Hi, I need you to start on a new survey drone: a battery-electric fixed-wing aircraft that takes off and lands vertically. It's for environmental survey teams who fly gamma detectors over old mines and landfill, often from a farm track with no runway. The detectors have their own power and logger and work through a closed skin, so no window or wiring is needed. Allow for 1.5 kg in a space of 150 x 220 x 100 mm, easy to swap. They want 50 km of survey line per charge at 65 km/h or more, using the 22.2 V lithium polymer system their chargers already suit.

Keep it under 14 kg ready to fly, and within 2.7 m wide and 1.5 m long with everything turning. Taken apart, with the propellers off, no piece should need more than 1.2 x 1.0 m of floor in an estate car, and two people should have it rigged in 15 minutes. It works in up to 40 °C and the odd shower, pulls up to 3 g in gusts, and will be put down at 1 m/s on rough ground. The crew need one obvious way to cut all motor power by hand without losing the radio link.

We'll build about 20 a year. I'd like parts and labour under €12,000 each, and there's only about €10,000 for tooling in total. We have a normal drone workshop with laminating, machining, electronics and assembly benches, plus the usual outside suppliers for mouldings, castings, sheet work, composites, printed parts, turned parts and circuit boards.

**Design reasoning**

**What a survey flight asks for**

I aim for 12 kg at take-off, 10.5 kg of aircraft and 1.5 kg of detector, which leaves margin under 14 kg. At 3 g the payload presses down with 45 N. Each outer wing has about a quarter of the area, so it lifts a quarter of 353 N, or 90 N. A lift rotor's mount is sized for 65 N, and the legs for touchdown at 1 m/s.

**Hover briefly, then fly on a wing**

A plain multirotor is the simplest answer. Hover takes about 96 A, so 24 usable Ah last 15 minutes, or 18 km at 74 km/h. Cruise on a wing needs about 11.5 N of thrust and 19 A, so a wing is necessary. Tilting rotors would save a motor, but add a loaded pivot and drive at each one. I use four fixed lift rotors and a separate pusher.

The rotors already take 1,245 mm of the 1,500 mm length. A tail would have to sit in their wash or squeeze in behind them. A swept flying wing with a reflexed section, winglets and two elevons needs no tail. Its area is about 0.85 m², so the lift coefficient at 74 km/h is 118 / (260 x 0.85) = 0.53.

The battery is 30 Ah. After two minutes of hover (3.2 Ah), 20.8 Ah remain: 66 minutes, or about 80 km. A 20 Ah pack, though over a kilogram lighter, would give between 50 and 60 km, with little left for wind.

**Rotors that fit round the wing**

The lift propellers are 15 inch, at x ±432 and y ±360. In plan their discs clear the leading edge by 16 mm and the trailing edge by 25 mm. With the same gaps, 20 inch propellers would hover on less power but make the aircraft 1,510 mm long.

The centre of mass lies near x +64, so the front pair carries 57%, about 34 N each. That takes about 0.67 N m; the motor is rated at 0.85. Flat out, a rotor gives an estimated 58 N at 1.1 N m, against a peak of 1.45. Four give 232 N, nearly twice the weight. The rear motors hover at about 0.5 N m. The pusher needs 0.35 N m in cruise and is rated at 0.6. All five drive directly. Lift thrust pulls the shaft against a clip under the lower bearing; the pusher bears on a shoulder.

**Spar, joiner and boom in one plane**

Hanging the booms under the wing would let each be one tube, but needs a cradle in the airstream. The wing is about 46 mm thick at the boom, so most of a 29 mm sleeve fits inside it. Each 25 x 23 carbon boom is therefore split round an aluminium cross joiner, turned and then bored across, and the wing joiner passes through it.

A 65 N rotor load acts 205 mm beyond the sleeve: 13.3 N m, or at most about 41 MPa in the tube, where the lock slots cut it. The outer wing's 90 N acts about 318 mm from the root. That puts up to 73 MPa in the 19.9 x 16 joiner, at the mouth of the centre spar, and about 150 MPa in the 22 x 20 centre spar at the bay wall, even with no help from the skin. Beyond the joiner, 58 N acting 235 mm out puts about 82 MPa in the 16 x 14 wing spar. Carbon tube takes several hundred MPa along its fibres, so all four carry their loads easily.

Milled aluminium half collars clamp the motors to the booms. A key screw brings each mount back upright after it has been off.

**Skins without moulds**

Laminated skins would be lighter. Hull, hatches and handed wings would need at least a dozen moulds, and €10,000 won't buy them. At 20 aircraft a year I print the skins in PA12 powder, 1 mm thick, with ribs, bosses and sockets grown in, then fill and paint them. The hull splits in three and each outer wing in three, to suit a large powder bed. Pegs in slots take up the difference in shrinkage. A spar web and stringers steady the thin skin of the inner panel.

Flat pieces are cut from sheet: varnished plywood for bulkheads, ribs and trays, aluminium for firewall and horns, polycarbonate for panes, foam for pads. Tubes are bought to length.

**Payload at the balance point**

The detector rides in a printed box of 200 x 275 x 135 mm, almost at the centre of mass, so removing it moves the balance by about 1 mm. Its mouth is 172 x 247 mm and the clear height under the lid's handle dish is 117 mm. Four cones locate the box and the hatch holds it down. The spar passes 3 mm behind it. The battery sits in the nose against padded stops and balances the tail.

**Two elevons**

At 20° and 74 km/h an elevon needs about 260 Pa x 0.025 m² x 0.058 m x 0.2 = 0.08 N m. The servo is rated at 0.35 N m and drives it almost one to one, with a 23 mm arm on a 22 mm horn. A carbon rod forms the hinge and draws out under the winglet.

**Legs that bend**

Skids would be stiff, and sprung struts need more parts. Four 8 mm glass-fibre rods slope 40° outward and act as springs of about 4.8 N/mm each. With the rotors still carrying the weight, touchdown leaves 6 J: 25 mm of average stroke and 480 N in all, about 135 N on a front foot. In a level landing the rod sees 420 MPa at its socket, which pultruded glass fibre can take; a foot that strikes first on rough ground sees more, still to be worked out. The pusher clears the ground by 58 mm with the legs unbent, and by about 30 mm if all four give by 28 mm. Its tip touches if the aircraft lands on the rear legs more than about 11° nose up, and sooner as they bend.

**Current, heat and the stop plug**

The motors' current passes a 175 A fuse and an arming plug, then splits into five branches on the distribution board, whose 70 A fuses aren't in the model yet. Flat out the motors draw about 294 A, which the 175 A fuse stands only for seconds. If it blows in hover all lift is lost, so before release the autopilot needs a current limit drawn from the fuse's curve. Pulling the plug stops all five propellers. Avionics and servos have a feed taken ahead of it and stay alive. On the board, heavy leads end in screwed lugs. The lift motors' leads run inside the booms.

Two lift controllers share a finned plate in the air under each wing stub. At 3% loss they shed about 32 W in hover; over 0.042 m² at an assumed 30 W/m²K that is 25 K.

**Building and rigging**

Inserts go in first. The trays go into nose and tail before these are bonded to the centre, because neither fits flat through its hatch. Avionics follow through the hatches, then the stubs, booms and motors. Each wing's joiner slides into the centre spar, a plug mates as the wing seats, and one M5 bolt holds it. Battery and cargo hatches have captive quarter-turn studs; the avionics hatch is screwed.

**Against the brief**

- Payload: met, 1.5 kg and 172 x 247 x 117 mm clear. To swap it, six quarter-turn studs free the hatch and the box lifts out by its handle. Only the floor is padded; packing to hold the detector must be added. A downward camera can't see out.
- Range and speed: to be tested; about 80 km at 74 km/h by estimate.
- Supply: met, 22.2 V.
- Mass: planned at 12 kg. Adding up pieces and cables suggests up to 12.9 kg, still under 14; to be weighed.
- Size: met, 2.4 m wide and 1,245 mm over the rotor discs.
- Transport: met; the centre needs 989 x 824 mm and a wing about 1,000 x 665 mm.
- Rigging in 15 minutes: to be tested.
- 3 g: tubes met by the sums above; skin buckling and bonds to be tested.
- Touchdown at 1 m/s: missed. In the model the feet are still only 271 mm apart fore and aft, and a nose-up landing can strike the pusher. Before release the feet must be set further apart, with the rear pair under the pusher. The rear sockets stand on a bulkhead about 300 mm ahead of that propeller, so new seats for the legs, the rods' length and stiffness and the load on each foot have to be worked out, and the landing then tested.
- 40 °C and showers: heat to be tested, showers missed. Hatches are sealed and the hull drains, but the nose has open air inlets and the motor bearings only shields. Baffles and better bearing seals have to be designed first.
- Motor cut: missed, because the plug can be reached safely only with the rotors at rest; the radio stays on. The plug sits among the rotors, so with them turning it needs a lanyard on its loop, which the model doesn't have. Its route has to be worked out and tested before release, with the handle outside the discs and the line held where no rotor can catch it. The test must show that a pull from the side frees the plug, because its socket faces mostly upward.
- Cost: not costed; parts and labour must be priced against €12,000, and jigs against the €10,000 for tooling. Printed skins, stock tubes and laser-cut sheet serve it, and they avoid moulds.

The lift propellers can't be parked at a chosen angle in cruise. Pitch stability, with a margin of about 10% by estimate, needs flight tests.

design.py (build123d, millimetres) builds the pieces and their assembly, and ends with product, the parts list, where each made piece names the folder of its shop programs. Its other words: bodies: what moves as one, the first standing still; joins: how the copies of a body hold; joints: a tree, each at 0 in the pose drawn; loops: pins that close a linkage; cables: drawn only; order: each copy with the way it comes from, and how far; show: about six seconds of the product at work; carries: the load of its use; yearly: how many are made in a year; spec: the ratings, loads, sizes and flows of such a product; drives: what moves each axis; tools: tool points with their payload; balances: it walks, flies, swims or balances. Part 1 of 4:

FILE: design.py
"""Flying-wing VTOL drone: four lift rotors on two booms, a pusher and two elevons.

The airframe is built about the point midway between the rotors, in the plane of the booms: x forward, y to the left
wing, z up. Handed pieces are built for the left side and mirrored.
"""
import math
from functools import cache

from build123d import *


HEIGHT = 210  # plane of the booms above the floor: the aircraft stands level on its legs

# ---- Skin
WALL = 1
RIB = 1.2
END_RIB = 1.5
PLY = 3
EDGE = 0.7  # half the thickness of the trailing edge
STATIONS = (0.05, 0.2, 0.4, 0.6, 0.75, 0.9)  # fractions of the chord at which a section's heights are given
FOIL = (4.2, 7.0, 7.1, 5.2, 3.3, 1.3, 2.7, 4.1, 4.3, 3.8, 2.9, 1.4)  # reflexed section, % of chord above and below
BODY_Y, BOOM_Y, ROOT_Y, MID_Y, OUTER_Y, TIP_Y = 260, 360, 395, 730, 1060, 1122
BOOM_CHORD = (197, -210, -3, -3)  # x of the leading and trailing edge, then their z
TIP_CHORD = (-219, -401, 13, 18)
ROOT_SWELL = (0, 0, 0.6, 2, 2.5, 1.5)  # the upper skin fills out from the wing's root to the body
BODY = [  # guide rows of the centre body: y, chord as above, half height of the tail face, heights above and below
    (0, 459, -319, -6, 0, 35, 46, 90, 92, 75, 58, 42, 36, 53, 78, 93, 77, 45),
    (24, 454, -319, -6, 0, 28, 47, 90, 91, 74, 57, 40, 36, 53, 78, 93, 76, 43),
    (44, 446, -319, -6, 0, EDGE, 47, 89, 90, 74, 57, 34, 35, 52, 77, 92, 75, 41),
    (82, 420, -240, -6, -2, EDGE, 43, 86, 89, 78, 64, 36, 30, 47, 73, 92, 85, 47),
    (136, 352, -196, -6, -5, EDGE, 28, 66, 88, 80, 69, 27, 20, 40, 72, 87, 82, 32),
    (178, 301, -176, -7, -8, EDGE, 16, 36, 50, 48, 33, 9, 11, 24, 41, 51, 37, 9),
]
BODY_BLEND = 40  # pitch of the rows over which the body runs out into the wing
FRONT_X, REAR_X = 176, -78  # the bulkheads; the skin has seams here and at BODY_Y, MID_Y and OUTER_Y
TAIL_X = BODY[0][2]
FLANGE = 8  # bonding flange beside a bulkhead
SEAM_GLUE = 0.1  # bond line at the edge of the nose's skin, while its flange seats on the bulkhead
SEAM_PEG, SEAM_PEG_Y = (4, 7), (60, 215)  # pegs that register nose, tail and bulkheads on the centre shell
SEAM_SLOT = (5.5, 4.5)  # each peg enters a slot, which takes up the difference in shrinkage between two shells
STUB_PEG, STUB_PEG_AT = (6, 6), [(215, 0), (-115, -4)]  # pegs that set a wing stub's incidence
STUB_SLOT = 9  # each enters a slot along the chord; the spar places the stub lengthwise

LEG_D, LEG_L, LEG_DROP, LEG_Y = 8, 280, 40, 100  # rod, its slope below the horizontal, and where it starts
LEG_SOCKET_D, LEG_GRIP, LEG_WEB, LEG_SET = 16, 76, 26, 8.5  # socket, its web on the bulkhead, axis from the seam
LEG_SCREW_AT = 70
FOOT_D, FOOT_NECK = 24, (13, 22)

# ---- Winglet and its cap
BLEND_R, CANT, FIN = 55, 12, 58  # radius of the upturn, lean from upright, straight run above it
WINGLET = [(-219, -401, 1), (-228, -406, 1), (-241, -413, 1), (-258, -421, 0.95), (-279, -430, 0.9),
           (-303, -440, 0.85), (-329, -451, 0.8), (-355, -463, 0.75)]  # leading edge, trailing edge, share of FOIL
BLEND_ROWS, FIN_ROWS = 4, 3
CAP = [(-354, 0), (-413, 41), (-487, 41), (-464, 0)]  # outline: x, and height along the winglet
CAP_T, CAP_FACE, CAP_R = 10, -3.8, 4  # thickness, outer face from the chord plane, edge radius
WINDOW = [(-378, 11), (-406, 30.5), (-432, 30.5), (-404, 11)]
PANEL = [(-415, 11), (-439, 30.5), (-473, 30.5), (-462, 11)]
PANE_T, FILM_T = 1, 0.4
CAP_SCREW = (-409, 5)
CAP_TONGUE = (22, 9, 4.6)
CAP_WIRE_X, FILM_AT, CAP_WEB = -390, (-448, 19.5), (CAP_T - RIB) / 2
LIGHT_BOARD = (14, 10, 0.8)
LIGHT_PADS = [(5.2, 1.6), (5.2, -1.6)]

# ---- Wing structure
SPAR_X, SPAR_D, JOINER_D, JOINER_BORE = -60, 22, 20, 16
JOINER_Y, JOINER_NOSE = (200, 600), (12, 16.6)  # a nose has its length and the diameter of its tip
WING_SPAR_D, WING_SPAR_U, WING_SPAR_Y = 16, 0.25, (403, 1082)
STRINGER_U, STRINGER_DEEP, STRINGER_LOW = (0.4, 0.55, 0.68), 8, 6  # blades that keep the skin from buckling
DOWEL_D, DOWEL_L, DOWEL_U = 3, 12, 0.69
RIB_RECESS = PLY + 0.5  # a root rib and its glue stay under the skin's edge, on which the wing seats
PIN_X, PIN_D, PIN_Y, PIN_NOSE = 122, 8, (376, 420), (8, 2)
TONGUE_X, TONGUE_W, TONGUE_L, TONGUE_Z, TONGUE_PLAY = -15, 20, 17, (-4, 6), 0.5
BOLT_Y, BOLT_Z, TONGUE_HOLE = ROOT_Y + 10.5, -14, 5.8
PLUG_X, WING_PLUG = 32, (26, 10, 12)
COMPASS, COMPASS_AT, WEB_HOLE_Y = (24, 18, 7), (545, 0.13), 455  # far from the drives' current; y and fraction of the chord
HAND_HOLE_D, HAND_HOLE_AT, HAND_HOLE_RIM = 30, (322, 0.79), 2  # reaches the rear motor's leads where they leave the boom
BOND = 0.3  # play across what is bonded in a printed or laser-cut piece
SLIDE = 0.4  # play across what slides in a printed piece

# ---- Elevon and its drive
ELEVON_Y, HINGE_U, ELEVON_GAP, THROW = 630, 0.78, 2, 20
HINGE_D, NOSE_R, COVE, BEVEL = 2, 2.6, 3.2, 24  # rod, nose radius, axis to the wing's web, lean of the nose
HINGE_L, HINGE_PLAY, SET_SCREW_L = 505, 0.3, 4  # the rod goes in from under the winglet, behind a set screw
LUG_Y, LUG_W = (655, 850, 1035), 8
LUG_PLAY = (1.5, SLIDE, 1.5)  # on each side of a lug; the middle one alone places the elevon along its hinge
HORN_Y, HORN, HORN_T, HORN_TAB = 790, 22, 2, (-26, -8, 2)
SERVO_X, SERVO_SEAT, SERVO_ARM_Z = 92, -9, 15.6  # ahead of the hinge, cover's seat, arm above the ears
SERVO_L, SERVO_W, SERVO_UP, SERVO_DOWN, SERVO_AXIS = 40.4, 20, 10, 26.7, 10.1  # standard servo case
SERVO_EARS, SERVO_EAR_T, SERVO_HOLES = 54.5, 2.5, (49.5, 10)
SERVO_MID = SERVO_AXIS - SERVO_L / 2
SERVO_ARM = HORN + SERVO_SEAT + SERVO_W / 2
COVER, COVER_Y, COVER_SCREWS = (78, 62), -19, (68, 50)
CLEVIS_L, CLEVIS_W, CLEVIS_GAP, EYE_D, PUSHROD_L = 18, 6, HORN_T + 0.3, 3, 70

# ---- Booms, motors, propellers
BOOM_D, BOOM_BORE, SLEEVE_D, SLEEVE_X = 25, 23, 29, 227
ROTOR_X, TUBE_GAP = 432, 32  # rotor axis, and from there to the tube's end
CROSS_L, SPIGOT_L, SPIGOT_D, SPIGOT_BORE = 36, 30, 22.85, 19  # cross joiner
LEAD_SLOT, LEAD_SLOT_X = (30, 9), (135, -125)
LOCK_X, LOCK_Z = -150, 19
LOCK_SLOT = (7, 5.2)  # the lock screw clocks the boom, the wing joiner places it lengthwise
BOOM_VENT_X, BOOM_VENT_D = 240, 3  # cross hole just ahead of the sleeve
MOUNT_W, MOUNT_END, MOUNT_TOP, COLLAR_L, COLLAR_R, COLLAR_BLEND = 46, 37, 5, 36, 15, 3.2
CLAMP_GAP, CLAMP_SCREWS, CLAMP_SEAT_D = 1, (22, 32), 6.5  # the screws stand close to the tube, on spot faces
KEY_HOLE = 3.1  # a screw in the cap enters the tube, so that a mount taken off for transport goes back upright
COLLAR_X = -TUBE_GAP - COLLAR_L / 2
MOUNT_WINDOW = (15, 26, 3.5)
MOUNT_HOLES, MOUNT_HOLE_D = (0, 24), 12
MOTOR_D, LIFT_L, PUSHER_L = 42, 56, 50
MOTOR_BASE, MOTOR_PCD, STATOR_D, BEARING_TUBE, SHAFT_D = 5, 25, 35, 16, 6
BEARING_D, BEARING_W = 13, 5  # size 686
DRIVE_PINS, HUB_D, LIFT_HUB, PUSHER_HUB, WASHER = 12, 22, 8, 10, (18, 1.6)
NUT_D, NUT_L, NUT_BARREL, NUT_TIP, NUT_ARC = 11, 23, 14, 5, 15
NUT_GRIP, NUT_THREAD, NUT_DRILL, NUT_BAR_Z, NUT_BAR_D = 8, 10, 12, 17, 2.5
LIFT_R, LIFT_PITCH, PUSHER_R, PUSHER_PITCH = 190.5, 203, 152.4, 203  # 15 x 8 and 12 x 8 inch; the pitches
BLADE = [(0.18, 0.14), (0.33, 0.19), (0.5, 0.18), (0.68, 0.145), (0.85, 0.1), (1, 0.035)]  # radius and chord, in tip radii
FIREWALL_D, FIREWALL_T, FIREWALL_PCD, VENT_D, VENT_PCD, TAIL_BORE = 61, 2, 52, 7, 48, 34

# ---- Hatches: rear and front x of the opening, its half widths there, corner radius, fasteners (x, y)
HATCHES = {
    "battery": (197, 379, 82, 63, 4, [(222, 89), (354, 75)]),
    "cargo": (-54, 151, 139.5, 139.5, 6, [(-63, 80), (48, 149.5), (160, 80)]),
    "avionics": (-222, -99, 38, 78, 10, [(-231, 20), (-160, 68), (-90, 50)]),
}
LEDGE, LEDGE_TOP, LEDGE_BOTTOM, HATCH_SEAT, HATCH_GAP = 14, 3, 4.2, 3.6, 0.4
HATCH_RIB = 7  # depth of the ribs that keep a hatch down on its seal
DRAIN_D, DRAIN_X = 4, {"battery": (183, 212), "cargo": (5,), "avionics": (-87,)}  # where water gathers
FINGER_DISHES = {"battery": (288, 91), "cargo": (112, 157)}  # the hatches of every flight, on quarter-turn studs
DISH_D, DISH_DEPTH = (26, 17), 7
STUD_D, STUD_HEAD, STUD_L, STUD_HOLE, STUD_PIN, STUD_PIN_Z = 3.8, 7, 9.5, 4.5, (1.6, 6), -8
STUD_SLOT = (6.3, 2)  # passes the stud's cross pin through its panel
RECEPTACLE = (8, 7)

# ---- Equipment
AERIAL_X, AERIAL_Z, AERIAL_LEAN, AERIAL_L, AERIAL_D = -171, 51, 3.7, 130, (12, 8)
SMA_D = 6.35  # SMA bulkhead thread, 1/4-36
PITOT_D, PITOT_X, PITOT_Z = 6, (424, 520), -22
INLET_X, INLET_Z, INLET = 381, -12, (14, 3.5)
CARGO, CARGO_AT, CARGO_PITCH, CARGO_R = (200, 275, 135), (61, 0, -71.5), 5, 8
CARGO_PEGS, CARGO_PEG = (140, 160), (8, 6, 6)  # cones that drop into cups on the keels: root, tip, length
LID_STUDS, LID_T, CARGO_RIM, GASKET_T = (186, 150), 1.6, 14, 3
LID_RIBS, LID_DISH, LID_HANDLE = 6, (56, 90, 12), (12, 11, 3)  # the handle's width, height and thickness
KEEL_Y = CARGO_PEGS[1] / 2
BAY_WALL_Y = 166
WALL_CLIP_AT, CROSS_CLIP_Z = (59, 22), 58  # P-clips on the bay's right wall and on the front bulkhead
CLIP_SCREW, CLIP_T, CLIP_GRIP = {6: 11, 10: 13}, 1.2, 2.6
BATTERY, BATTERY_TRAY_Z, PAD = (180, 122, 76), -36, (170, 20, 3)
STOP, STOP_TENON, STOP_PAD, STOP_GAP = (70, 20), 20, (60, 18, 3), 2.5  # padded end stops of the battery
STOP_PITCH = BATTERY[0] + 2 * STOP_GAP + PLY
BATTERY_X = FRONT_X + PLY + STOP_PITCH / 2
BATTERY_TRAY = [(FRONT_X + PLY / 2, 81), (345, 72), (382, 50), (408, 18)]
BATTERY_RIBS, BATTERY_SCREWS = (205, 350), [(205, 71), (205, -71), (374, 34), (374, -34)]
STRAP_X, STRAP_W, STRAP_T = (238, 313), 20, 1.5
POWER_PLUG, POWER_NOSE, POWER_POLES = (44, 20, 30), 12, 22  # connector with two 10 mm contacts
POWER_FLANGE, POWER_SCREWS = (62, 24, 2.5), [(27, 0), (-27, 0)]
BATTERY_SOCKET_AT, BATTERY_SOCKET_LEAN = (230, 86, 57), 15
ARMING_AT, ARMING_BODY, ARMING_LOOP = (-15, 176), 12, (26, 16)
HALL_AT, HALL, HALL_WINDOW = (150.5, -18), (26, 26, 12), 13
BUS_BOARD, BUS_AT, BUS_BOSS, GUARD_POST = (134, 70, 2), (80, -16), 3, 18  # distribution board, on the bay's left wall
BUS_HOLES = [(x, y) for x in (43.75, -56.25) for y in (13.5, -30.5)]
MAIN_TERMINALS = {"battery": (35, -20), "fused": (5, -20), "armed": (5, -2), "minus": (35, -2)}
BRANCH_PITCH, BRANCH_Y = 12.5, 28.5
BRANCH_TERMINALS = {name: [((2 * n + k - 4.5) * BRANCH_PITCH, BRANCH_Y) for k in (1, 0)]  # plus and minus
                    for n, name in enumerate(("pusher", "front left", "rear left", "rear right", "front right"))}
TERMINAL_POINTS = {6: list(MAIN_TERMINALS.values()), 4: [at for both in BRANCH_TERMINALS.values() for at in both]}
TERMINALS = {6: (12, 7, 8), 4: (8, 5, 5.6)}  # by thread: diameter, height, spigot
LUGS = {6: (12, 2, 24, 7.5, 5.5, 11), 4: (8.5, 1.7, 15.75, 4.8, 3.1, 7)}  # palm's width and thickness, reach, tube, bore, barrel
FUSE, FUSE_PITCH, FUSE_BLADE = (16, 12, 8), 30, 0.8  # MIDI size
FEED_PADS = [(16, -31), (11, -31)]
GNSS_AT, GNSS_D, GNSS_H = (210, -108, 40), 46, 14
AVIONICS_TRAY, AVIONICS_Z = [(-86, 92), (-155, 92), (-188, 46)], -34
STACK_X, STACK_HOLES, LOW_POST, HIGH_POST, DAMPER = -144, (72, 70), 8, 25, 8
POWER_BOARD = (84, 82, 1.6)
BOARD_Z = AVIONICS_Z + PLY + LOW_POST
DECK_Z = BOARD_Z + POWER_BOARD[2] + HIGH_POST + DAMPER
BOARD_SOCKETS = {
    "autopilot 1": (-37, 19), "autopilot 2": (-37, -19), "left wing": (-22, 36), "right wing": (-22, -36),
    "computer": (37, 22), "signals": (37, -22), "sensor": (14, 36), "feed": (34, 2),
}
RANGER_X, RANGER_Z, RANGER = -135, -70, (21, 35, 13)
ESC, ESC_AT, ESC_SCREWS = (62, 30, 12), (50, 304, -19.5), (48, 36)  # two screws hold each of the two controllers
FIN_COUNT, FIN_PITCH, FIN_T, FIN_H = 11, 7.2, 0.8, 16
COOLER, COOLER_SCREWS = (100, (FIN_COUNT - 1) * FIN_PITCH + FIN_T, 1.5), (88, 7 * FIN_PITCH)
TAIL_ESC_X, TAIL_ESC_SUNK, TAIL_FIN_COUNT = -226, 2, 6  # the pusher's controller sits on a heat sink in the tail's belly
TAIL_COOLER = (COOLER[0], (TAIL_FIN_COUNT - 1) * FIN_PITCH + FIN_T, COOLER[2])
TAIL_COOLER_SCREWS, TAIL_ESC_SCREWS = ([(way * pitch[0] / 2, 0) for way in (1, -1)] for pitch in (COOLER_SCREWS, ESC_SCREWS))
M3_CLEAR, M4_CLEAR = 3.4, 4.5

LOW = (Align.CENTER, Align.CENTER, Align.MIN)
HIGH = (Align.CENTER, Align.CENTER, Align.MAX)
FAR = 600  # beyond any section


# ================================================================ The skin's surfaces
def mix(a, b, t):
    return tuple(p + (q - p) * t for p, q in zip(a, b))


def foil(y, lead, trail, z_lead, z_trail, share=1):
    return (y, lead, trail, z_lead, z_trail, EDGE, *(h * share * (lead - trail) / 100 for h in FOIL))


def wing_row(y):
    row = foil(y, *mix(BOOM_CHORD, TIP_CHORD, (y - BOOM_Y) / (TIP_Y - BOOM_Y)))
    inboard = max(ROOT_Y - y, 0) / (ROOT_Y - BODY_Y)
    return (*row[:6], *(h + inboard * swell for h, swell in zip(row[6:12], ROOT_SWELL)), *row[12:])


def on_row(row, a):
    """A point of a section: a runs from -1 (trailing edge, below) through 0 (leading edge) to 1 (above)."""
    y, lead, trail, z_lead, z_trail, edge = row[:6]
    u = a * a
    fullness = sum((h - s * edge) / (math.sqrt(s) * (1 - s)) * math.prod((u - o) / (s - o) for o in STATIONS if o != s)
                   for s, h in zip(STATIONS, row[6:12] if a >= 0 else row[12:]))
    return Vector(lead + (trail - lead) * u, y, z_lead + (z_trail - z_lead) * u + a * ((1 - u) * fullness + abs(a) * edge))


def on_wing(y, a):
    return on_row(wing_row(y), a)


def on_body(s, a):
    """The centre body, faired along its guide rows; s counts rows from the centre line."""
    rows = [(-BODY[1][0], *BODY[1][1:]), *BODY, *(wing_row(BODY_Y + BODY_BLEND * k) for k in (-1, 0, 1, 2))]
    k, t = int(abs(s)), abs(s) % 1
    weights = ((1 - t) ** 3, 3 * t**3 - 6 * t**2 + 4, -3 * t**3 + 3 * t**2 + 3 * t + 1, t**3)
    y, *rest = [sum(w * v for w, v in zip(weights, column)) / 6 for column in zip(*rows[k:k + 4])]
    return on_row((math.copysign(y, s), *rest), a)


def fin_plane(s):
    """The winglet's chord plane at row s: y runs up the winglet, z toward the fuselage."""
    turn = math.radians(90 - CANT) * min(s / BLEND_ROWS, 1)
    run = FIN * max(s - BLEND_ROWS, 0) / FIN_ROWS
    y = TIP_Y + BLEND_R * math.sin(turn) + run * math.cos(turn)
    z = sum(TIP_CHORD[2:]) / 2 + BLEND_R * (1 - math.cos(turn)) + run * math.sin(turn)
    return Plane((0, y, z), (1, 0, 0), (0, -math.sin(turn), math.cos(turn)))


def on_winglet(s, a):
    k = min(int(s), len(WINGLET) - 2)
    lead, trail, share = mix(WINGLET[k], WINGLET[k + 1], s - k)
    washout = (TIP_CHORD[3] - TIP_CHORD[2]) / 2 * max(1 - s / BLEND_ROWS, 0)
    return fin_plane(s).from_local_coords(on_row(foil(0, lead, trail, -washout, washout, share), a))


def profile(surface, s, depth, nose=0):
    """A section of a surface, set in by depth; it stops short of the thin trailing edge."""
    chord = surface(s, 0) - surface(s, 1)
    across = (surface(s, 0.5) - surface(s, -0.5)).cross(chord).normalized()
    last, steps = math.sqrt(1 - 10 * depth / chord.length), list(range(33))

    def inset(a):
        normal = (surface(s + 1e-3, a) - surface(s, a)).cross(surface(s, a + 1e-4) - surface(s, a - 1e-4)).normalized()
        flat = normal - across * normal.dot(across)
        return surface(s, a) - flat * (depth / flat.dot(flat))

    upper, lower = ([inset(side * (nose + (last - nose) * k / steps[-1])) for k in steps] for side in (1, -1))
    edges = [Edge.make_spline(upper, parameters=steps), Edge.make_line(upper[-1], lower[-1]),
             Edge.make_spline(lower[::-1], parameters=steps)]
    return Wire(edges + ([Edge.make_line(lower[0], upper[0])] if nose else []))


@cache
def body_skin(depth=0):
    count = 2 * (len(BODY) + 1)
    return Solid.make_loft([profile(on_body, k / 2, depth) for k in range(-count, count + 1)])


def wing_skin(y0, y1, depth=0):
    return Solid.make_loft([profile(on_wing, y, depth) for y in (y0, y1)], ruled=True)


def skin_point(x, y, side=1):
    """Where the centre body's upper (1) or lower (-1) skin lies at x, y."""
    low, high = -len(BODY) - 1, len(BODY) + 1
    while high - low > 1e-6:
        s = (low + high) / 2
        low, high = (s, high) if on_body(s, 0).Y < y else (low, s)
    lead, trail = on_body(s, 0).X, on_body(s, 1).X
    return Vector(x, y, on_body(s, side * math.sqrt((lead - x) / (lead - trail))).Z)


@cache
def deck(x, y, side=1):
    """The plane that touches the skin there, z outward."""
    along = skin_point(x + 1, y, side) - skin_point(x - 1, y, side)
    across = skin_point(x, y + 1, side) - skin_point(x, y - 1, side)
    return Plane(skin_point(x, y, side), along, along.cross(across) * side)


def camber(y, u):
    """The point midway between the wing's skins, at fraction u of the chord."""
    return (on_wing(y, math.sqrt(u)) + on_wing(y, -math.sqrt(u))) / 2


def under_wing(y, u):
    """The plane that touches the wing's lower skin, z outward."""
    here, ahead, outboard = (on_wing(y + dy, -math.sqrt(u - du)) for dy, du in ((0, 0), (0, 0.001), (1, 0)))
    return Plane(here, ahead - here, (outboard - here).cross(ahead - here))


def spanwise(u, y):
    """A plane on the straight line at fraction u of the chord, z along it toward the tip."""
    start, way = camber(ROOT_Y, u), camber(TIP_Y, u) - camber(ROOT_Y, u)
    return Plane(start + way * ((y - ROOT_Y) / way.Y), way.cross(Vector(0, 0, 1)), way)


def hinge_plane(y):
    """On the elevon's hinge: x forward, y along the hinge, z up."""
    axis = spanwise(HINGE_U, y)
    return Plane(axis.origin, axis.x_dir, -axis.y_dir)


def dowel_plane(y):
    return Plane(camber(y, DOWEL_U), z_dir=spanwise(WING_SPAR_U, y).z_dir)


def along_x(x, y=0, z=0, way=1):
    return Plane((x, y, z), (0, 0, 1), (way, 0, 0))


def along_y(x, y=0, z=0):
    return Plane((x, y, z), (1, 0, 0), (0, 1, 0))


def block(x=(-FAR, FAR), y=(-FAR, FAR), z=(-FAR, FAR), on=Plane.XY):
    return Solid.make_box(x[1] - x[0], y[1] - y[0], z[1] - z[0], Plane((x[0], y[0], z[0]))).moved(on.location)


def about(middle, width):
    return middle - width / 2, middle + width / 2


def rod(plane, d, start, end):
    return Solid.make_cylinder(d / 2, end - start, plane.offset(start))


def cone(plane, d0, d1, start, end):
    return Solid.make_cone(d0 / 2, d1 / 2, end - start, plane.offset(start))


def peg(plane, d, length):
    """It stands on the plane and has a lead-in."""
    return rod(plane, d, -1, length - 2) + cone(plane, d, d - 2, length - 2, length)


def grid(pitch, x=0, y=0):
    return [(x + i * pitch[0] / 2, y + j * pitch[1] / 2) for i in (1, -1) for j in (1, -1)]


def both_halves(half):
    return [*half, *((x, -y) for x, y in half[::-1])]


def rounded(points, radius, grow=0):
    """A polygon with round corners, grown or shrunk."""
    turn = sum(a[0] * b[1] - a[1] * b[0] for a, b in zip(points, [*points[1:], points[0]]))
    with BuildSketch() as shape:
        Polygon(*(points if turn > 0 else points[::-1]), align=None)
        if grow:
            offset(amount=grow, kind=Kind.INTERSECTION)
        fillet(shape.vertices(), radius + grow)
    return shape.sketch


LINKAGE = hinge_plane(HORN_Y)
HINGE_ROOT = spanwise(HINGE_U, ELEVON_Y).offset(SLIDE)
HINGE_MOUTH = HINGE_ROOT.offset(HINGE_L + SET_SCREW_L)
COVER_SEAT = Plane(LINKAGE.location * Pos(SERVO_X + SERVO_MID, COVER_Y, SERVO_SEAT))
FIN_TOP = fin_plane(len(WINGLET) - 1)
CAP_SIDE = FIN_TOP.offset(CAP_FACE)
LIGHT_SLANT = math.degrees(math.atan2(WINDOW[0][1] - WINDOW[1][1], WINDOW[0][0] - WINDOW[1][0]))
LIGHT_SEAT = CAP_SIDE.location * Pos(*mix(WINDOW[0], WINDOW[2], 0.5), CAP_WEB) * Rot(0, 0, LIGHT_SLANT) * Rot(180, 0, 0)
CARGO_FLOOR = Plane(Pos(CARGO_AT) * Rot(0, -CARGO_PITCH, 0))
AERIAL_SEAT = Plane(Pos(AERIAL_X, 0, AERIAL_Z) * Rot(0, -AERIAL_LEAN, 0))
ARMING_SEAT = deck(*ARMING_AT).offset(POWER_FLANGE[2] + 1)
BATTERY_SOCKET = Plane(Pos(BATTERY_SOCKET_AT) * Rot(90 - BATTERY_SOCKET_LEAN, 0, 0))
BUS_SEAT = Plane((BUS_AT[0], BAY_WALL_Y - END_RIB / 2 - BUS_BOSS, BUS_AT[1]), (1, 0, 0), (0, -1, 0))
WEB_HOLE = Plane(spanwise(WING_SPAR_U, WEB_HOLE_Y).location * along_x(0, -14).location)
COMPASS_SEAT, HAND_HOLE = under_wing(*COMPASS_AT), under_wing(*HAND_HOLE_AT).offset(0.4)
TAIL_FACE = along_x(TAIL_X, way=-1)
TAIL_ESC = Plane(deck(TAIL_ESC_X, 0, -1).location * Rot(180, 0, 0)).offset(TAIL_ESC_SUNK)  # z points into the hull
LEG_Z = FOOT_D / 2 + LEG_L * math.sin(math.radians(LEG_DROP)) - HEIGHT
LEGS = {x: [Plane(Pos(x + way * LEG_SET, side * LEG_Y, LEG_Z) * Rot(-side * (90 + LEG_DROP), 0, 90 - 90 * way)) for side in (1, -1)]
        for x, way in ((FRONT_X, 1), (REAR_X, -1))}  # z runs down the leg, x away from the bulkhead
LEG_SCREWS = {x: [Plane(leg.location * along_x(LEG_D / 2 + SET_SCREW_L, z=LEG_SCREW_AT).location) for leg in legs] for x, legs in LEGS.items()}
CLIPS = {6: Plane((WALL_CLIP_AT[0], END_RIB / 2 - BAY_WALL_Y, WALL_CLIP_AT[1]), (0, 0, 1), (0, 1, 0)).location,
         10: along_x(FRONT_X - PLY / 2, z=CROSS_CLIP_Z, way=-1).location}
CLIP_SEATS = {size: clip * Pos(CLIP_SCREW[size], 0) for size, clip in CLIPS.items()}


# ================================================================ Centre body
def frame_outline(x, inset):
    """The body's section at x, set in from the skin, as a chain of arcs; the sketch's x is the aircraft's y."""
    end = BODY_Y - END_RIB - inset
    rims = []
    for side in (1, -1):
        half = [deck(x, end * k / 12, side).offset(-inset).origin for k in range(13)]
        rims.append([(-p.Y, p.Z) for p in half[:0:-1]] + [(p.Y, p.Z) for p in half])
    upper, lower = rims[0][::-1], rims[1]
    with BuildSketch() as shape:
        with BuildLine():
            for rim, following in ((lower, upper), (upper, lower)):
                for k in range(0, len(rim) - 1, 2):
                    ThreePointArc(*rim[k:k + 3])
                Line(rim[-1], following[0])
        make_face()
    return shape.sketch


def hatch_prism(name, grow):
    rear, front, rear_half, front_half, radius, _ = HATCHES[name]
    with BuildPart() as prism:
        extrude(Pos(0, 0, 5) * rounded(both_halves([(front, front_half), (rear, rear_half)]), radius, grow), 100)
    return prism.part


def hatch_seats(name):
    return [deck(x, side * y) for x, y in HATCHES[name][5] for side in (1, -1)]


def seam_pegs(x):
    """The y and z of the pegs that pass the bulkhead at x."""
    spots = [deck(x, y, face).offset(-FLANGE).origin for y in SEAM_PEG_Y for face in (1, -1)]
    return [(side * round(p.Y), round(p.Z)) for p in spots for side in (1, -1)]


def seam_slots(x):
    """The inner slots stand upright and centre the seam; the outer ones lie along the span and set its height and roll"""
    with BuildSketch() as slots:
        for y, z in seam_pegs(x):
            with Locations((y, z)):
                SlotOverall(*SEAM_SLOT, rotation=90 if abs(y) < sum(SEAM_PEG_Y) / 2 else 0)
    return slots.sketch


def bulkhead_flange(x, way):
    """The flange on one side of a bulkhead, with a lug for each peg"""
    start = x + way * PLY / 2
    with BuildPart() as flange:
        add(block(x=sorted((start, start + way * END_RIB))))
        with BuildSketch(Plane.YZ.offset(x)):
            add(frame_outline(x, FLANGE))
            with Locations(*seam_pegs(x)):
                Circle(5.5, mode=Mode.SUBTRACT)
        extrude(amount=2 * PLY, both=True, mode=Mode.SUBTRACT)
    return flange.part


def hatch_anchors(name):
    """The bosses under a hatch's ledge, and their blind holes; a hatch on studs also has a dish to lift it by"""
    boss, pocket, hole, depth = (12, 9, RECEPTACLE[0], HATCH_SEAT + RECEPTACLE[1]) if name in FINGER_DISHES else (10.5, 8.6, 4, 9)
    bosses = [rod(seat, boss, -depth - END_RIB, 1) for seat in hatch_seats(name)]
    holes = [rod(seat, pocket, -HATCH_SEAT, 1) + rod(seat, hole, -depth, 0) for seat in hatch_seats(name)]
    if name in FINGER_DISHES:
        seat, (mouth, floor) = deck(*FINGER_DISHES[name]), DISH_D
        bosses.append(cone(seat, floor + 2, mouth + 3, -DISH_DEPTH - RIB, 1))
        holes.append(cone(seat, floor, mouth, -DISH_DEPTH, 1))
    return bosses, holes


def body_shell(x0, x1, hatch, inside):
    """A length of the centre body: skin, end ribs, flanges, the hatch's ledge with its bosses, and what stands inside."""
    bosses, holes = hatch_anchors(hatch)
    with BuildPart() as room:
        add(body_skin(WALL))
        add(block(x=(x0 - 1, x1 + 1), y=about(0, 2 * (BODY_Y - END_RIB))), mode=Mode.INTERSECT)
        add(hatch_prism(hatch, LEDGE + 2.5) - body_skin(LEDGE_BOTTOM), mode=Mode.SUBTRACT)
        add(bosses, mode=Mode.SUBTRACT)
        add([bulkhead_flange(x, way) for x, way in ((x0, 1), (x1, -1)) if abs(x) < FAR], mode=Mode.SUBTRACT)
        add(inside, mode=Mode.SUBTRACT)
    with BuildPart() as shell:
        add(body_skin())
        add(block(x=(x0, x1)), mode=Mode.INTERSECT)
        add(hatch_prism(hatch, LEDGE) - body_skin(LEDGE_TOP), mode=Mode.SUBTRACT)
        add(room.part, mode=Mode.SUBTRACT)
        add(hatch_prism(hatch, 0), mode=Mode.SUBTRACT)
        add(holes, mode=Mode.SUBTRACT)
        add([rod(Plane((x, 0, 0)), DRAIN_D, -FAR, 0) for x in DRAIN_X[hatch]], mode=Mode.SUBTRACT)
    return shell.part


def leg_web(leg):
    """It spreads the leg's moment over the bulkhead, to which it is bonded"""
    face = PLY / 2 - LEG_SET
    return block(x=(face, face + END_RIB), y=about(0, LEG_WEB), z=(-3, LEG_GRIP), on=leg)


def leg_socket(leg):
    """A sleeve with its flat side on the bulkhead, and a boss for the set screw"""
    with BuildPart() as socket:
        with BuildSketch(leg.offset(-3)):
            Circle(LEG_SOCKET_D / 2)
            split(bisect_by=Plane.YZ.offset(PLY / 2 - LEG_SET))
        extrude(amount=LEG_GRIP + 3)
        add(rod(Plane(leg.location * along_x(0, z=LEG_SCREW_AT).location), 8, 0, LEG_D / 2 + SET_SCREW_L + SLIDE))
    return socket.part


def end_holes(x):
    """What nose and tail share: bores for the legs and their inserts, and slots for the pegs of the seam and the stubs"""
    bore = LEG_D + SLIDE
    with BuildPart() as slots:
        extrude(Plane.YZ.offset(x) * seam_slots(x), PLY + 1, both=True)
        with BuildSketch(Plane.XZ.offset(BODY_Y), Plane.XZ.offset(-BODY_Y)):
            with Locations(*[at for at in STUB_PEG_AT if at[0] * x > 0]):
                SlotOverall(STUB_SLOT, STUB_PEG[0] + BOND)
        extrude(amount=2, both=True)
    return [*(rod(leg, bore, 0, LEG_GRIP - 1) + cone(leg, bore, bore + 2, LEG_GRIP - 1, LEG_GRIP) + rod(screw, 4, -LEG_D, 1)
              for leg, screw in zip(LEGS[x], LEG_SCREWS[x])),
            *slots.solids()]


def socket_holes(seat):
    """For a power socket and its two inserts"""
    return [block(x=about(0, POWER_PLUG[0] + 2 * SLIDE), y=about(0, POWER_PLUG[1] + 2 * SLIDE), z=(-POWER_PLUG[2] - 1, 0), on=seat),
            *(rod(Plane(seat.location * Pos(at)), 4, -POWER_FLANGE[2] - 6.5, 0) for at in POWER_SCREWS)]


def make_nose_shell():
    pitot = along_x(0, z=PITOT_Z)
    with BuildPart() as inside:
        for x in BATTERY_RIBS:  # floor ribs under the battery
            add(block(x=about(x, END_RIB), z=(-FAR, BATTERY_TRAY_Z)))
        with Locations(*[(x, y, BATTERY_TRAY_Z) for x, y in BATTERY_SCREWS]):
            Cylinder(4.5, 50, align=HIGH)
        add(rod(pitot, 2 * PITOT_D, PITOT_X[0] + 4, FAR))
        add([leg_web(leg) for leg in LEGS[FRONT_X]])
        x, y, z = GNSS_AT  # shelf for the satellite receiver
        add(block(x=(FRONT_X + PLY - 1, x + GNSS_D / 2), y=(-FAR, y + 6), z=(z - END_RIB, z)))
        length, width, flange = POWER_FLANGE  # bracket of the battery socket, with a gusset to the skin at each end
        add(block(x=about(0, length + 4), y=(-width / 2 - 2, 40), z=(-flange - 2, -flange), on=BATTERY_SOCKET))
        with Locations(BATTERY_SOCKET.offset(-flange)), Locations(*POWER_SCREWS):
            Cylinder(4.2, 8, align=HIGH)
        with BuildSketch(*[Plane(BATTERY_SOCKET.location * Plane.YZ.offset(x).location) for x in about(0, length + 2)]):
            Polygon((-width / 2 - 2, -flange), (20, -45), (40, -45), (40, -flange), align=None)
        extrude(amount=1, both=True)
    with BuildPart() as shell:
        add(body_shell(FRONT_X, FAR, "battery", inside.part))
        add([leg_socket(leg) for leg in LEGS[FRONT_X]])
        add([*end_holes(FRONT_X), *socket_holes(BATTERY_SOCKET)], mode=Mode.SUBTRACT)
        add(block(x=(0, FRONT_X + SEAM_GLUE)), mode=Mode.SUBTRACT)
        add(rod(pitot, PITOT_D + BOND, PITOT_X[0], FAR), mode=Mode.SUBTRACT)
        with BuildSketch(Plane.XZ):  # cooling inlet in each cheek
            with Locations((INLET_X, INLET_Z)):
                SlotOverall(*INLET, rotation=-55)
        extrude(amount=BODY_Y, both=True, mode=Mode.SUBTRACT)
        with BuildSketch(Plane.XY.offset(BATTERY_TRAY_Z)):  # inlets under the chin
            with Locations((INLET_X, 0)), GridLocations(0, 10, 1, 5):
                SlotOverall(30, 4)
        extrude(amount=-30, mode=Mode.SUBTRACT)
        with Locations(*[(x, y, BATTERY_TRAY_Z) for x, y in BATTERY_SCREWS]):
            Hole(2, 6.5)
    return shell.part


def make_centre_shell():
    spar, between = along_y(SPAR_X), (REAR_X + PLY - 1, FRONT_X - PLY + 1)
    windows = {1: [(-15, -6, 48, 84, 8), (68, 41.5, 52, 13, 6), (158, 16, 16, 24, 7)],  # x, z, length, height, radius
               -1: [(8, -6, 88, 84, 24), (110, -2, 88, 84, 24)]}
    with BuildPart() as inside:
        add(block(x=between, y=about(BAY_WALL_Y, END_RIB)))  # side wall of the cargo bay
        add(rod(spar, SPAR_D + 5, *about(BAY_WALL_Y, 12)))
        add(block(x=about(SPAR_X, SPAR_D + 8), y=(BODY_Y - 8, BODY_Y)))
        add(block(x=between, y=about(KEEL_Y, 2)) & block(z=(-FAR, 0), on=CARGO_FLOOR))
        add(block(x=(between[0], -43), y=about(KEEL_Y, 2), z=(-FAR, -68)))  # the keel deepens behind the cargo box
        with Locations(CARGO_FLOOR), Locations(*grid(CARGO_PEGS)[::2]):
            Cylinder(CARGO_PEG[0] / 2 + 2.5, 40, align=HIGH)
        mirror(about=Plane.XZ)
        for side, openings in windows.items():
            with BuildSketch(Plane.XZ.offset(-side * BAY_WALL_Y)):
                for x, z, *size in openings:
                    with Locations((x, z)):
                        RectangleRounded(*size)
            extrude(amount=END_RIB, both=True, mode=Mode.SUBTRACT)
        add(rod(Plane(CLIP_SEATS[6]), 10, -10, -0.5))
        with Locations(BUS_SEAT), Locations(*BUS_HOLES):
            Cylinder(4.5, 7, align=HIGH)
    with BuildPart() as shell:
        add(body_shell(REAR_X, FRONT_X, "cargo", inside.part))
        add([peg(along_x(x - way * PLY / 2, y, z, way), *SEAM_PEG) for x, way in ((FRONT_X, 1), (REAR_X, -1)) for y, z in seam_pegs(x)])
        add(rod(spar, SPAR_D + BOND, -FAR, FAR), mode=Mode.SUBTRACT)
        for y in (BODY_Y, -BODY_Y):
            extrude(Plane.XZ.offset(y) * stub_passage(), END_RIB + 1, both=True, mode=Mode.SUBTRACT)
        add(cargo_pegs(CARGO_FLOOR, SLIDE), mode=Mode.SUBTRACT)
        with BuildSketch(ARMING_SEAT.offset(-POWER_FLANGE[2])):  # pad of the arming socket
            RectangleRounded(POWER_FLANGE[0] + 2, POWER_FLANGE[1] + 2, 4)
        extrude(amount=-8)
        add(socket_holes(ARMING_SEAT), mode=Mode.SUBTRACT)
        with Locations(BUS_SEAT), Locations(*BUS_HOLES):
            Hole(2, 5.5)
        with Locations(CLIP_SEATS[6]):
            Hole(2.5, 7.5)
    return shell.part


def stub_passage():
    """Cable and air way between the body and a wing stub"""
    with BuildSketch() as shape:
        with Locations((0, -4)):
            SlotOverall(76, 26)
        with Locations((102, 0)):
            SlotOverall(108, 32)
    return shape.sketch


def make_tail_shell():
    posts = [(x, y, AVIONICS_Z) for x, y in grid(STACK_HOLES, STACK_X)]
    with BuildPart() as inside:
        with Locations(*posts):
            Cylinder(4.5, 70, align=HIGH)
        with Locations((RANGER_X, 0, RANGER_Z + 3)):
            Box(RANGER[0] + 4, RANGER[1] + 4, 20, align=HIGH)
        add([leg_web(leg) for leg in LEGS[REAR_X]])
        with Locations(TAIL_ESC.offset(2)):  # frame of the controller bay
            Box(TAIL_COOLER[0] + 4, TAIL_COOLER[1] + 4, 20, align=HIGH)
            with Locations(*TAIL_COOLER_SCREWS):
                Cylinder(4.5, 4, align=LOW)
    with BuildPart() as shell:
        add(body_shell(-FAR, REAR_X, "avionics", inside.part))
        add([leg_socket(leg) for leg in LEGS[REAR_X]])
        add(end_holes(REAR_X), mode=Mode.SUBTRACT)
        with Locations(*posts):
            Hole(2, 6.5)
        with Locations((RANGER_X, 0, RANGER_Z)):  # seat and window of the rangefinder
            Box(RANGER[0] + 0.6, RANGER[1] + 0.6, 4, align=LOW, mode=Mode.SUBTRACT)
            Box(RANGER[0] - 5, RANGER[1] - 4, 20, align=HIGH, mode=Mode.SUBTRACT)
        with BuildSketch(TAIL_FACE):  # air outlets and inserts behind the firewall
            Circle(TAIL_BORE / 2)
            with PolarLocations(VENT_PCD / 2, 4, 45):
                Circle(VENT_D / 2)
        extrude(amount=12, both=True, mode=Mode.SUBTRACT)
        with Locations(TAIL_FACE), PolarLocations(FIREWALL_PCD / 2, 4):
            Hole(2, 6.5)
        with BuildSketch(TAIL_ESC):  # recess of the cooling plate, opening for the controller, and inserts
            RectangleRounded(TAIL_COOLER[0] + 1, TAIL_COOLER[1] + 1, 0.8)
        extrude(amount=-10, mode=Mode.SUBTRACT)
        with BuildSketch(TAIL_ESC):
            RectangleRounded(ESC[0] + 14, ESC[1] + 2, 2)
        extrude(amount=3, mode=Mode.SUBTRACT)
        with Locations(TAIL_ESC), Locations(*TAIL_COOLER_SCREWS):
            Hole(2, 7)
    return shell.part


def hatch_cover(name, bars=()):
    with BuildPart() as ribs:  # a rim just inside the opening, and bars across it
        add(hatch_prism(name, -0.6))
        add(hatch_prism(name, -0.6 - END_RIB), mode=Mode.SUBTRACT)
        for bar in bars:
            add(bar & hatch_prism(name, -1))
        add(body_skin(WALL / 2), mode=Mode.INTERSECT)
        add(Pos(0, 0, -HATCH_RIB) * body_skin(WALL), mode=Mode.SUBTRACT)
        add(block(x=about(0, CARGO[0] + 16), z=(0, CARGO[2] + 1), on=CARGO_FLOOR), mode=Mode.SUBTRACT)
    with BuildPart() as hatch:
        add(hatch_prism(name, LEDGE - HATCH_GAP))
        add(body_skin(), mode=Mode.INTERSECT)
        add(body_skin(WALL), mode=Mode.SUBTRACT)
        add(ribs.part)
        hole, head = (STUD_HOLE, STUD_HEAD) if name in FINGER_DISHES else (M3_CLEAR, HEADS["ISO10642"][3][0])
        with Locations(*hatch_seats(name)):
            Hole(head / 2 + 0.14, 2 * WALL)
            add(rod(Plane.XY, 8, -HATCH_SEAT, -WALL / 2) - countersink(hole, head))
            if name in FINGER_DISHES:
                add(pin_slot(), mode=Mode.SUBTRACT)
    return hatch.part


def countersink(hole, head):
    """For a 90 degree head, flush at z = 0."""
    with BuildPart() as tool:
        with BuildSketch(Plane.XZ):
            Polygon((0, -4), (hole / 2, -4), (hole / 2, (hole - head) / 2), (head / 2 + 1, 1), (0, 1), align=None)
        revolve()
    return tool.part


def pin_slot():
    """The way in for a stud's cross pin, in line with the receptacle's slot; the stud's head covers it"""
    with BuildPart() as tool:
        with BuildSketch():
            RectangleRounded(*STUD_SLOT, 0.5)
        extrude(amount=-HATCH_SEAT - SLIDE)
    return tool.part


def make_battery_hatch():
    return hatch_cover("battery")


def make_cargo_hatch():
    with BuildPart() as bars:  # they hold the cargo module down by the pads on its lid
        with Locations(CARGO_FLOOR.offset(CARGO[2] + STOP_PAD[2] - 1)), GridLocations(0, 2 * KEEL_Y, 1, 2):
            Box(FAR, 2, 40, align=LOW)
        add(hatch_prism("cargo", -1), mode=Mode.INTERSECT)
        add(body_skin(WALL / 2), mode=Mode.INTERSECT)
    with BuildPart() as hatch:
        add(hatch_cover("cargo"))
        add(bars.part)
    return hatch.part


def make_avionics_hatch():
    with BuildPart() as hatch:
        add(hatch_cover("avionics", [bar for k in (7.5, -7.5) for bar in (block(x=about(AERIAL_X + k, 2)), block(y=about(k, 2)))]))
        with Locations(AERIAL_SEAT):
            Cylinder(9, 4, align=HIGH)
            Hole(3.25, 5)  # SMA bulkhead socket
    return hatch.part


def make_hatch_seal(name):
    """Foam tape on the ledge, drawn at its free thickness of 3, half a millimetre into ledge and hatch, which squeeze it to 2"""
    with BuildPart() as seal:
        add(hatch_prism(name, 3.8))
        add(hatch_prism(name, 0.3), mode=Mode.SUBTRACT)
        top, bottom = about((WALL + LEDGE_TOP) / 2, GASKET_T)
        add(body_skin(top), mode=Mode.INTERSECT)
        add(body_skin(bottom), mode=Mode.SUBTRACT)
    return seal.part


def bulkhead_blank(x, bottom, top):
    """The outline, the slots for the pegs, and a window on each side of the centre post."""
    with BuildSketch() as blank:
        add(frame_outline(x, WALL + 1.2))
        add(seam_slots(x), mode=Mode.SUBTRACT)
        with Locations((0, (bottom + top) / 2)), GridLocations(94, 0, 2, 1):
            RectangleRounded(80, top - bottom, 20, mode=Mode.SUBTRACT)
    return blank.sketch


def make_front_bulkhead():
    with BuildPart() as bulkhead:
        with BuildSketch():
            add(bulkhead_blank(FRONT_X, -20, 64))
            with GridLocations(408, 0, 2, 1):
                SlotOverall(68, 20, mode=Mode.SUBTRACT)
            with Locations((HALL_AT[0], HALL_AT[1] - 9)):  # the battery leads pass with their lugs
                SlotOverall(32, 14, rotation=90, mode=Mode.SUBTRACT)
            with Locations((0, CLIP_SEATS[10].position.Z)):
                Circle(M4_CLEAR / 2, mode=Mode.SUBTRACT)
            with Locations((GNSS_AT[1], GNSS_AT[2] + GNSS_H / 2 + 2)):
                Circle(5, mode=Mode.SUBTRACT)
        extrude(amount=PLY)
    return bulkhead.part


def make_rear_bulkhead():
    way = [(118, 46), (150, 32), (194, 2), (194, -22), (168, -36), (118, -6)]
    with BuildPart() as bulkhead:
        with BuildSketch():
            add(bulkhead_blank(REAR_X, -68, 44))
            for side in (1, -1):  # cable ways to the wings
                add(rounded([(side * y, z) for y, z in way], 6), mode=Mode.SUBTRACT)
        extrude(amount=PLY)
    return bulkhead.part


def make_foot():
    """A ball that slides on the ground as its leg springs outward"""
    with BuildPart() as foot:
        Sphere(FOOT_D / 2)
        Cylinder(FOOT_NECK[0] / 2, FOOT_NECK[1], align=HIGH)
        Cylinder((LEG_D + BOND) / 2, FOOT_NECK[1], align=HIGH, mode=Mode.SUBTRACT)
        chamfer(foot.edges().group_by(Axis.Z)[0], 0.6)
    return foot.part


def make_firewall():
    with BuildPart() as firewall:
        with BuildSketch():
            Circle(FIREWALL_D / 2)
            Circle(BEARING_TUBE / 2, mode=Mode.SUBTRACT)
            for pcd, d, start in ((MOTOR_PCD, M3_CLEAR, 0), (FIREWALL_PCD, M3_CLEAR, 0), (VENT_PCD, VENT_D, 45)):
                with PolarLocations(pcd / 2, 4, start):
                    Circle(d / 2, mode=Mode.SUBTRACT)
        extrude(amount=FIREWALL_T)
    return firewall.part


def make_battery_tray():
    with BuildPart() as tray:
        with BuildSketch():
            add(rounded(both_halves(BATTERY_TRAY), 6))
            with Locations(*BATTERY_SCREWS):
                Circle(M3_CLEAR / 2, mode=Mode.SUBTRACT)
            with Locations(*[(x, side * (BATTERY[1] / 2 + 1.5)) for x in STRAP_X for side in (1, -1)]):
                SlotOverall(STRAP_W + 5, 3, mode=Mode.SUBTRACT)
            with Locations((BATTERY_X, 0)), GridLocations(52, 0, 3, 1):
                SlotOverall(38, 24, mode=Mode.SUBTRACT)
            with Locations(*grid((STOP_PITCH, 2 * STOP_TENON), BATTERY_X)):  # mortises of the end stops
                Rectangle(PLY + BOND, STOP_TENON + BOND, mode=Mode.SUBTRACT)
        extrude(amount=PLY)
    return tray.part


def make_battery_stop():
    with BuildPart() as stop:
        with BuildSketch() as outline:
            Rectangle(*STOP, align=(Align.CENTER, Align.MIN))
            fillet(outline.vertices().group_by(Axis.Y)[-1], 4)
            with GridLocations(2 * STOP_TENON, 0, 2, 1):
                Rectangle(STOP_TENON, PLY, align=(Align.CENTER, Align.MAX))
        extrude(amount=PLY)
    return stop.part


def foam_pad(size):
    with BuildPart() as pad:
        with BuildSketch():
            RectangleRounded(*size[:2], 4)
        extrude(amount=size[2])
    return pad.part


def make_battery_pad():
    return foam_pad(PAD)


def make_stop_pad():
    return foam_pad(STOP_PAD)


def make_avionics_tray():
    with BuildPart() as tray:
        with BuildSketch():
            add(rounded(both_halves(AVIONICS_TRAY), 6))
            with Locations(*grid(STACK_HOLES, STACK_X)):
                Circle(M3_CLEAR / 2, mode=Mode.SUBTRACT)
            with Locations((STACK_X + 8, 0)):
                RectangleRounded(86, 50, 10, mode=Mode.SUBTRACT)
        extrude(amount=PLY)
    return tray.part


def make_autopilot_deck():
    with BuildPart() as plate:
        with BuildSketch():
            RectangleRounded(*POWER_BOARD[:2], 6)
            with Locations(*grid(STACK_HOLES)):
                Circle(M3_CLEAR / 2, mode=Mode.SUBTRACT)
            with GridLocations(0, POWER_BOARD[1], 1, 2):  # cable notches
                RectangleRounded(54, 28, 8, mode=Mode.SUBTRACT)
        extrude(amount=PLY)
    return plate.part


# ================================================================ Cargo module
BOX_H = CARGO[2] - LID_T - 2  # the gasket is squeezed to 2


def cargo_pegs(floor, play=0):
    root, tip, length = CARGO_PEG
    return [cone(Plane(floor.location * Pos(at)), tip + play, root + play, -length - play, 0) for at in grid(CARGO_PEGS)]

def make_cargo_box():
    with BuildPart() as box:
        with BuildSketch():
            RectangleRounded(*CARGO[:2], CARGO_R)
        extrude(amount=BOX_H)
        with BuildSketch(Plane.XY.offset(END_RIB)):
            RectangleRounded(CARGO[0] - 2 * WALL, CARGO[1] - 2 * WALL, CARGO_R - WALL)
        extrude(amount=BOX_H - 2 * END_RIB, mode=Mode.SUBTRACT)
        with BuildSketch(Plane.XY.offset(BOX_H)):
            RectangleRounded(CARGO[0] - 2 * CARGO_RIM, CARGO[1] - 2 * CARGO_RIM, CARGO_R)
        extrude(amount=-2 * END_RIB, mode=Mode.SUBTRACT)
        with Locations((0, 0, BOX_H)), Locations(*grid(LID_STUDS)):
            Cylinder(6.5, RECEPTACLE[1] + END_RIB, align=HIGH)
            Hole(RECEPTACLE[0] / 2, RECEPTACLE[1])
        add(cargo_pegs(Plane.XY))
    return box.part


def make_cargo_lid():
    with BuildPart() as lid:
        with BuildSketch():
            RectangleRounded(*CARGO[:2], CARGO_R)
        extrude(amount=LID_T)
        spigot = [side - 2 * CARGO_RIM - 1 for side in CARGO[:2]]
        with BuildSketch():
            RectangleRounded(*spigot, CARGO_R)
        extrude(amount=-LID_RIBS)
        cell = ((spigot[0] - END_RIB) / 2, (spigot[1] - END_RIB) / 3)
        with BuildSketch(Plane.XY.offset(LID_T - WALL)):  # pockets between stiffening ribs
            with GridLocations(*cell, 2, 3):
                RectangleRounded(cell[0] - END_RIB, cell[1] - END_RIB, CARGO_R - END_RIB)
        extrude(amount=-LID_T - LID_RIBS, mode=Mode.SUBTRACT)
        length, width, depth = LID_DISH  # a dish for the fingers, bridged by the handle that lifts lid or module
        for wall, mode in ((RIB, Mode.ADD), (0, Mode.SUBTRACT)):
            with BuildSketch(Plane.XY.offset(LID_T)):
                RectangleRounded(length + 2 * wall, width + 2 * wall, CARGO_R + wall)
            extrude(amount=-depth - wall, mode=mode)
        broad, height, thick = LID_HANDLE
        with BuildSketch(Plane.YZ) as arch, Locations((0, LID_T - WALL)):
            RectangleRounded(width + 2 * thick + 1, 2 * (height + WALL), 2 * thick)
            RectangleRounded(width + 1, 2 * (height + WALL - thick), thick, mode=Mode.SUBTRACT)
            Rectangle(FAR, FAR, align=(Align.CENTER, Align.MAX), mode=Mode.SUBTRACT)
        extrude(arch.sketch, broad / 2, both=True)
        with Locations((0, 0, LID_T)), Locations(*grid(LID_STUDS)):
            Cylinder(4, HATCH_SEAT, align=HIGH)
            add(countersink(STUD_HOLE, STUD_HEAD), mode=Mode.SUBTRACT)
            add(pin_slot(), mode=Mode.SUBTRACT)
    return lid.part


def make_lid_gasket():
    """Foam, drawn at its free thickness of 3; the lid's bosses stop on the rim when it is squeezed to 2."""
    with BuildPart() as gasket:
        with BuildSketch():
            RectangleRounded(*CARGO[:2], CARGO_R)
            RectangleRounded(CARGO[0] - 8, CARGO[1] - 8, CARGO_R / 2, mode=Mode.SUBTRACT)
            with Locations(*grid(LID_STUDS)):  # a ring round each stud
                Circle(6.8)
                Circle(4.2, mode=Mode.SUBTRACT)
        extrude(amount=GASKET_T)
    return gasket.part


def make_cargo_liner():
    with BuildPart() as liner:
        with BuildSketch():
            RectangleRounded(CARGO[0] - 2 * CARGO_RIM - 2, CARGO[1] - 2 * CARGO_RIM - 2, CARGO_R)
        extrude(amount=PAD[2])
    return liner.part


# ================================================================ Wing
RIB_HOLES = [(0.05, 0.17), (0.33, 0.47), (0.5, 0.63)]  # from and to, along the chord


def rib_holes(y, spans=RIB_HOLES):
    """Lightening holes in the rib at y, which also pass the cables and let the powder out"""
    with BuildPart() as holes:
        with BuildSketch(Plane.XZ.offset(-y)):
            for start, end in spans:
                middle = camber(y, (start + end) / 2)
                height = min((on_wing(y, math.sqrt(u)) - on_wing(y, -math.sqrt(u))).Z for u in (start, end))
                length = (camber(y, start) - camber(y, end)).X
                with Locations((middle.X, middle.Z)):
                    SlotOverall(round(length), round(min(0.65 * height, length - 2)))
        extrude(amount=PLY + 2, both=True)
    return holes.part


def rib(y, spans=RIB_HOLES):
    return block(y=about(y, RIB)) - rib_holes(y, spans)


def saddle(x, y, d):
    """A thickening from skin to skin, where a tube passes a rib"""
    return block(x=about(x, d + 8), y=about(y, 7))


def spar_web():
    """It ties both skins to the wing spar all along"""
    return block(x=about(0, WALL), z=(-FAR, 2 * FAR), on=spanwise(WING_SPAR_U, ROOT_Y))


def stringers(side, depth):
    """Blades along the upper (1) or lower (-1) skin"""
    lines = [[on_wing(y, side * math.sqrt(u)) for y in (ROOT_Y, TIP_Y)] for u in STRINGER_U]
    return [block(x=about(0, WALL), y=(-depth, depth), z=(0, 2 * FAR), on=Plane(a, (b - a).cross(Vector(0, 0, 1)), b - a)) for a, b in lines]


def root_openings(play):
    """What passes both root ribs, but for the tongue: joiner, plug and incidence pin"""
    with BuildSketch() as shape:
        with Locations((SPAR_X, 0)):
            Circle((JOINER_D + play) / 2)
        with Locations((PIN_X, 0)):
            Circle((PIN_D + play) / 2)
        with Locations((PLUG_X, 0)):
            Rectangle(WING_PLUG[0] + BOND, WING_PLUG[1] + BOND)
    return shape.sketch


def make_root_rib():
    def edge(u, side):
        point = on_wing(ROOT_Y, side * math.sqrt(u))
        return point.X, point.Z - side * (WALL + 0.7)

    with BuildPart() as plate:
        with BuildSketch(Plane.XZ):
            with BuildLine():
                for side in (1, -1):
                    for arc in ((0.05, 0.09, 0.14), (0.14, 0.23, 0.32), (0.32, 0.43, 0.54), (0.54, 0.67, 0.8)):
                        ThreePointArc(*(edge(u, side) for u in arc))
                for u in (0.05, 0.8):
                    Line(edge(u, 1), edge(u, -1))
            make_face()
            add(root_openings(SLIDE), mode=Mode.SUBTRACT)
            with Locations((TONGUE_X, sum(TONGUE_Z) / 2)):
                Rectangle(TONGUE_W + 3 * TONGUE_PLAY, TONGUE_Z[1] - TONGUE_Z[0] + 3 * TONGUE_PLAY, mode=Mode.SUBTRACT)
            with Locations(((PLUG_X + PIN_X) / 2 + 4, 2)):
                SlotOverall(52, 24, mode=Mode.SUBTRACT)
        extrude(amount=PLY / 2, both=True)
    return plate.part


@cache
def make_left_wing_stub():
    boom, spar, seat = along_x(0, BOOM_Y), along_y(SPAR_X), Plane(ESC_AT)
    face = ROOT_Y - RIB_RECESS
    with BuildPart() as room:
        add(wing_skin(BODY_Y + END_RIB, ROOT_Y + 1, WALL))
        with BuildPart(mode=Mode.SUBTRACT):
            add(block(y=about(BOOM_Y, END_RIB)))  # web between the sleeve and both skins
            with BuildSketch(Plane.XZ):
                with Locations((70, SLEEVE_D / 2 + 4.5)):
                    SlotOverall(60, 8)
            extrude(amount=-ROOT_Y, mode=Mode.SUBTRACT)
            add(rod(boom, SLEEVE_D - 0.5, -FAR, FAR))
            add(block(y=(face - END_RIB, face)))
            add(rod(spar, SPAR_D + 4, BOOM_Y - 30, face))
            add(block(x=about(SPAR_X, SPAR_D + 8), y=(BODY_Y, BODY_Y + 8)))
            add(rod(along_y(PIN_X), PIN_D + 5, BOOM_Y, face))
            add(block(x=about(TONGUE_X, TONGUE_W), y=(BOOM_Y, face), z=TONGUE_Z))
            with Locations(seat.offset(2)):  # frame of the controller bay
                Box(COOLER[0] + 4, COOLER[1] + 4, 20, align=HIGH)
                with Locations(*grid(COOLER_SCREWS)):
                    Cylinder(4.5, 4, align=LOW)
    with BuildPart() as stub:
        add(wing_skin(BODY_Y, ROOT_Y))
        add(rod(boom, SLEEVE_D, -SLEEVE_X, SLEEVE_X))
        add(room.part, mode=Mode.SUBTRACT)
        add(rod(boom, BOOM_D + SLIDE, -FAR, FAR), mode=Mode.SUBTRACT)
        chamfer([e for e in stub.edges().filter_by(GeomType.CIRCLE) if abs(e.radius - (BOOM_D + SLIDE) / 2) < 0.01], 0.6)
        add(block(x=about(TONGUE_X, TONGUE_W), y=(face, ROOT_Y + TONGUE_L), z=TONGUE_Z))
        chamfer(stub.faces().sort_by(Axis.Y)[-1].edges(), 1)
        add(rod(Plane((TONGUE_X, BOLT_Y, 0)), TONGUE_HOLE, -10, 10), mode=Mode.SUBTRACT)  # the wing bolt pins the tongue
        add(rod(spar, SPAR_D + BOND, 0, BOOM_Y), mode=Mode.SUBTRACT)
        add(rod(spar, JOINER_D + SLIDE, BOOM_Y, FAR), mode=Mode.SUBTRACT)
        extrude(Plane.XZ.offset(-ROOT_Y) * root_openings(SLIDE), ROOT_Y - PIN_Y[0] + 1, mode=Mode.SUBTRACT)
        extrude(Plane.XZ.offset(-BODY_Y) * stub_passage(), END_RIB + 1, both=True, mode=Mode.SUBTRACT)
        with BuildSketch(Plane.XZ.offset(-BOOM_Y)):  # the motor leads leave the sleeve
            with Locations(*[(x, 0) for x in LEAD_SLOT_X]):
                SlotOverall(*LEAD_SLOT)
        extrude(amount=SLEEVE_D / 2 + 1, mode=Mode.SUBTRACT)
        with BuildSketch(seat):
            RectangleRounded(COOLER[0] + 1, COOLER[1] + 1, 0.8)
        extrude(amount=-10, mode=Mode.SUBTRACT)
        with BuildSketch(seat):
            RectangleRounded(ESC[0] + 14, ESC_SCREWS[1] + ESC[1] + 2, 2)
        extrude(amount=3, mode=Mode.SUBTRACT)
        with Locations(seat), Locations(*grid(COOLER_SCREWS)):
            Hole(2, 7)
        lock = Plane((LOCK_X, BOOM_Y, 0))
        add(rod(lock, 12, BOOM_D / 2 + 0.4, LOCK_Z))
        add(rod(lock, 6, 0, LOCK_Z), mode=Mode.SUBTRACT)
        add([peg(Plane((x, BODY_Y, z), z_dir=(0, -1, 0)), *STUB_PEG) for x, z in STUB_PEG_AT])
        add(rod(HAND_HOLE, HAND_HOLE_D + 7, -HAND_HOLE_RIM, 0))
        add(rod(HAND_HOLE, HAND_HOLE_D, -HAND_HOLE_RIM, 0), mode=Mode.SUBTRACT)
    return stub.part


def elevon_bay(grow=0):
    """What the elevon takes from the wing."""
    return block(x=(-100, COVE + grow), on=LINKAGE) & block(y=(ELEVON_Y - grow, TIP_Y))
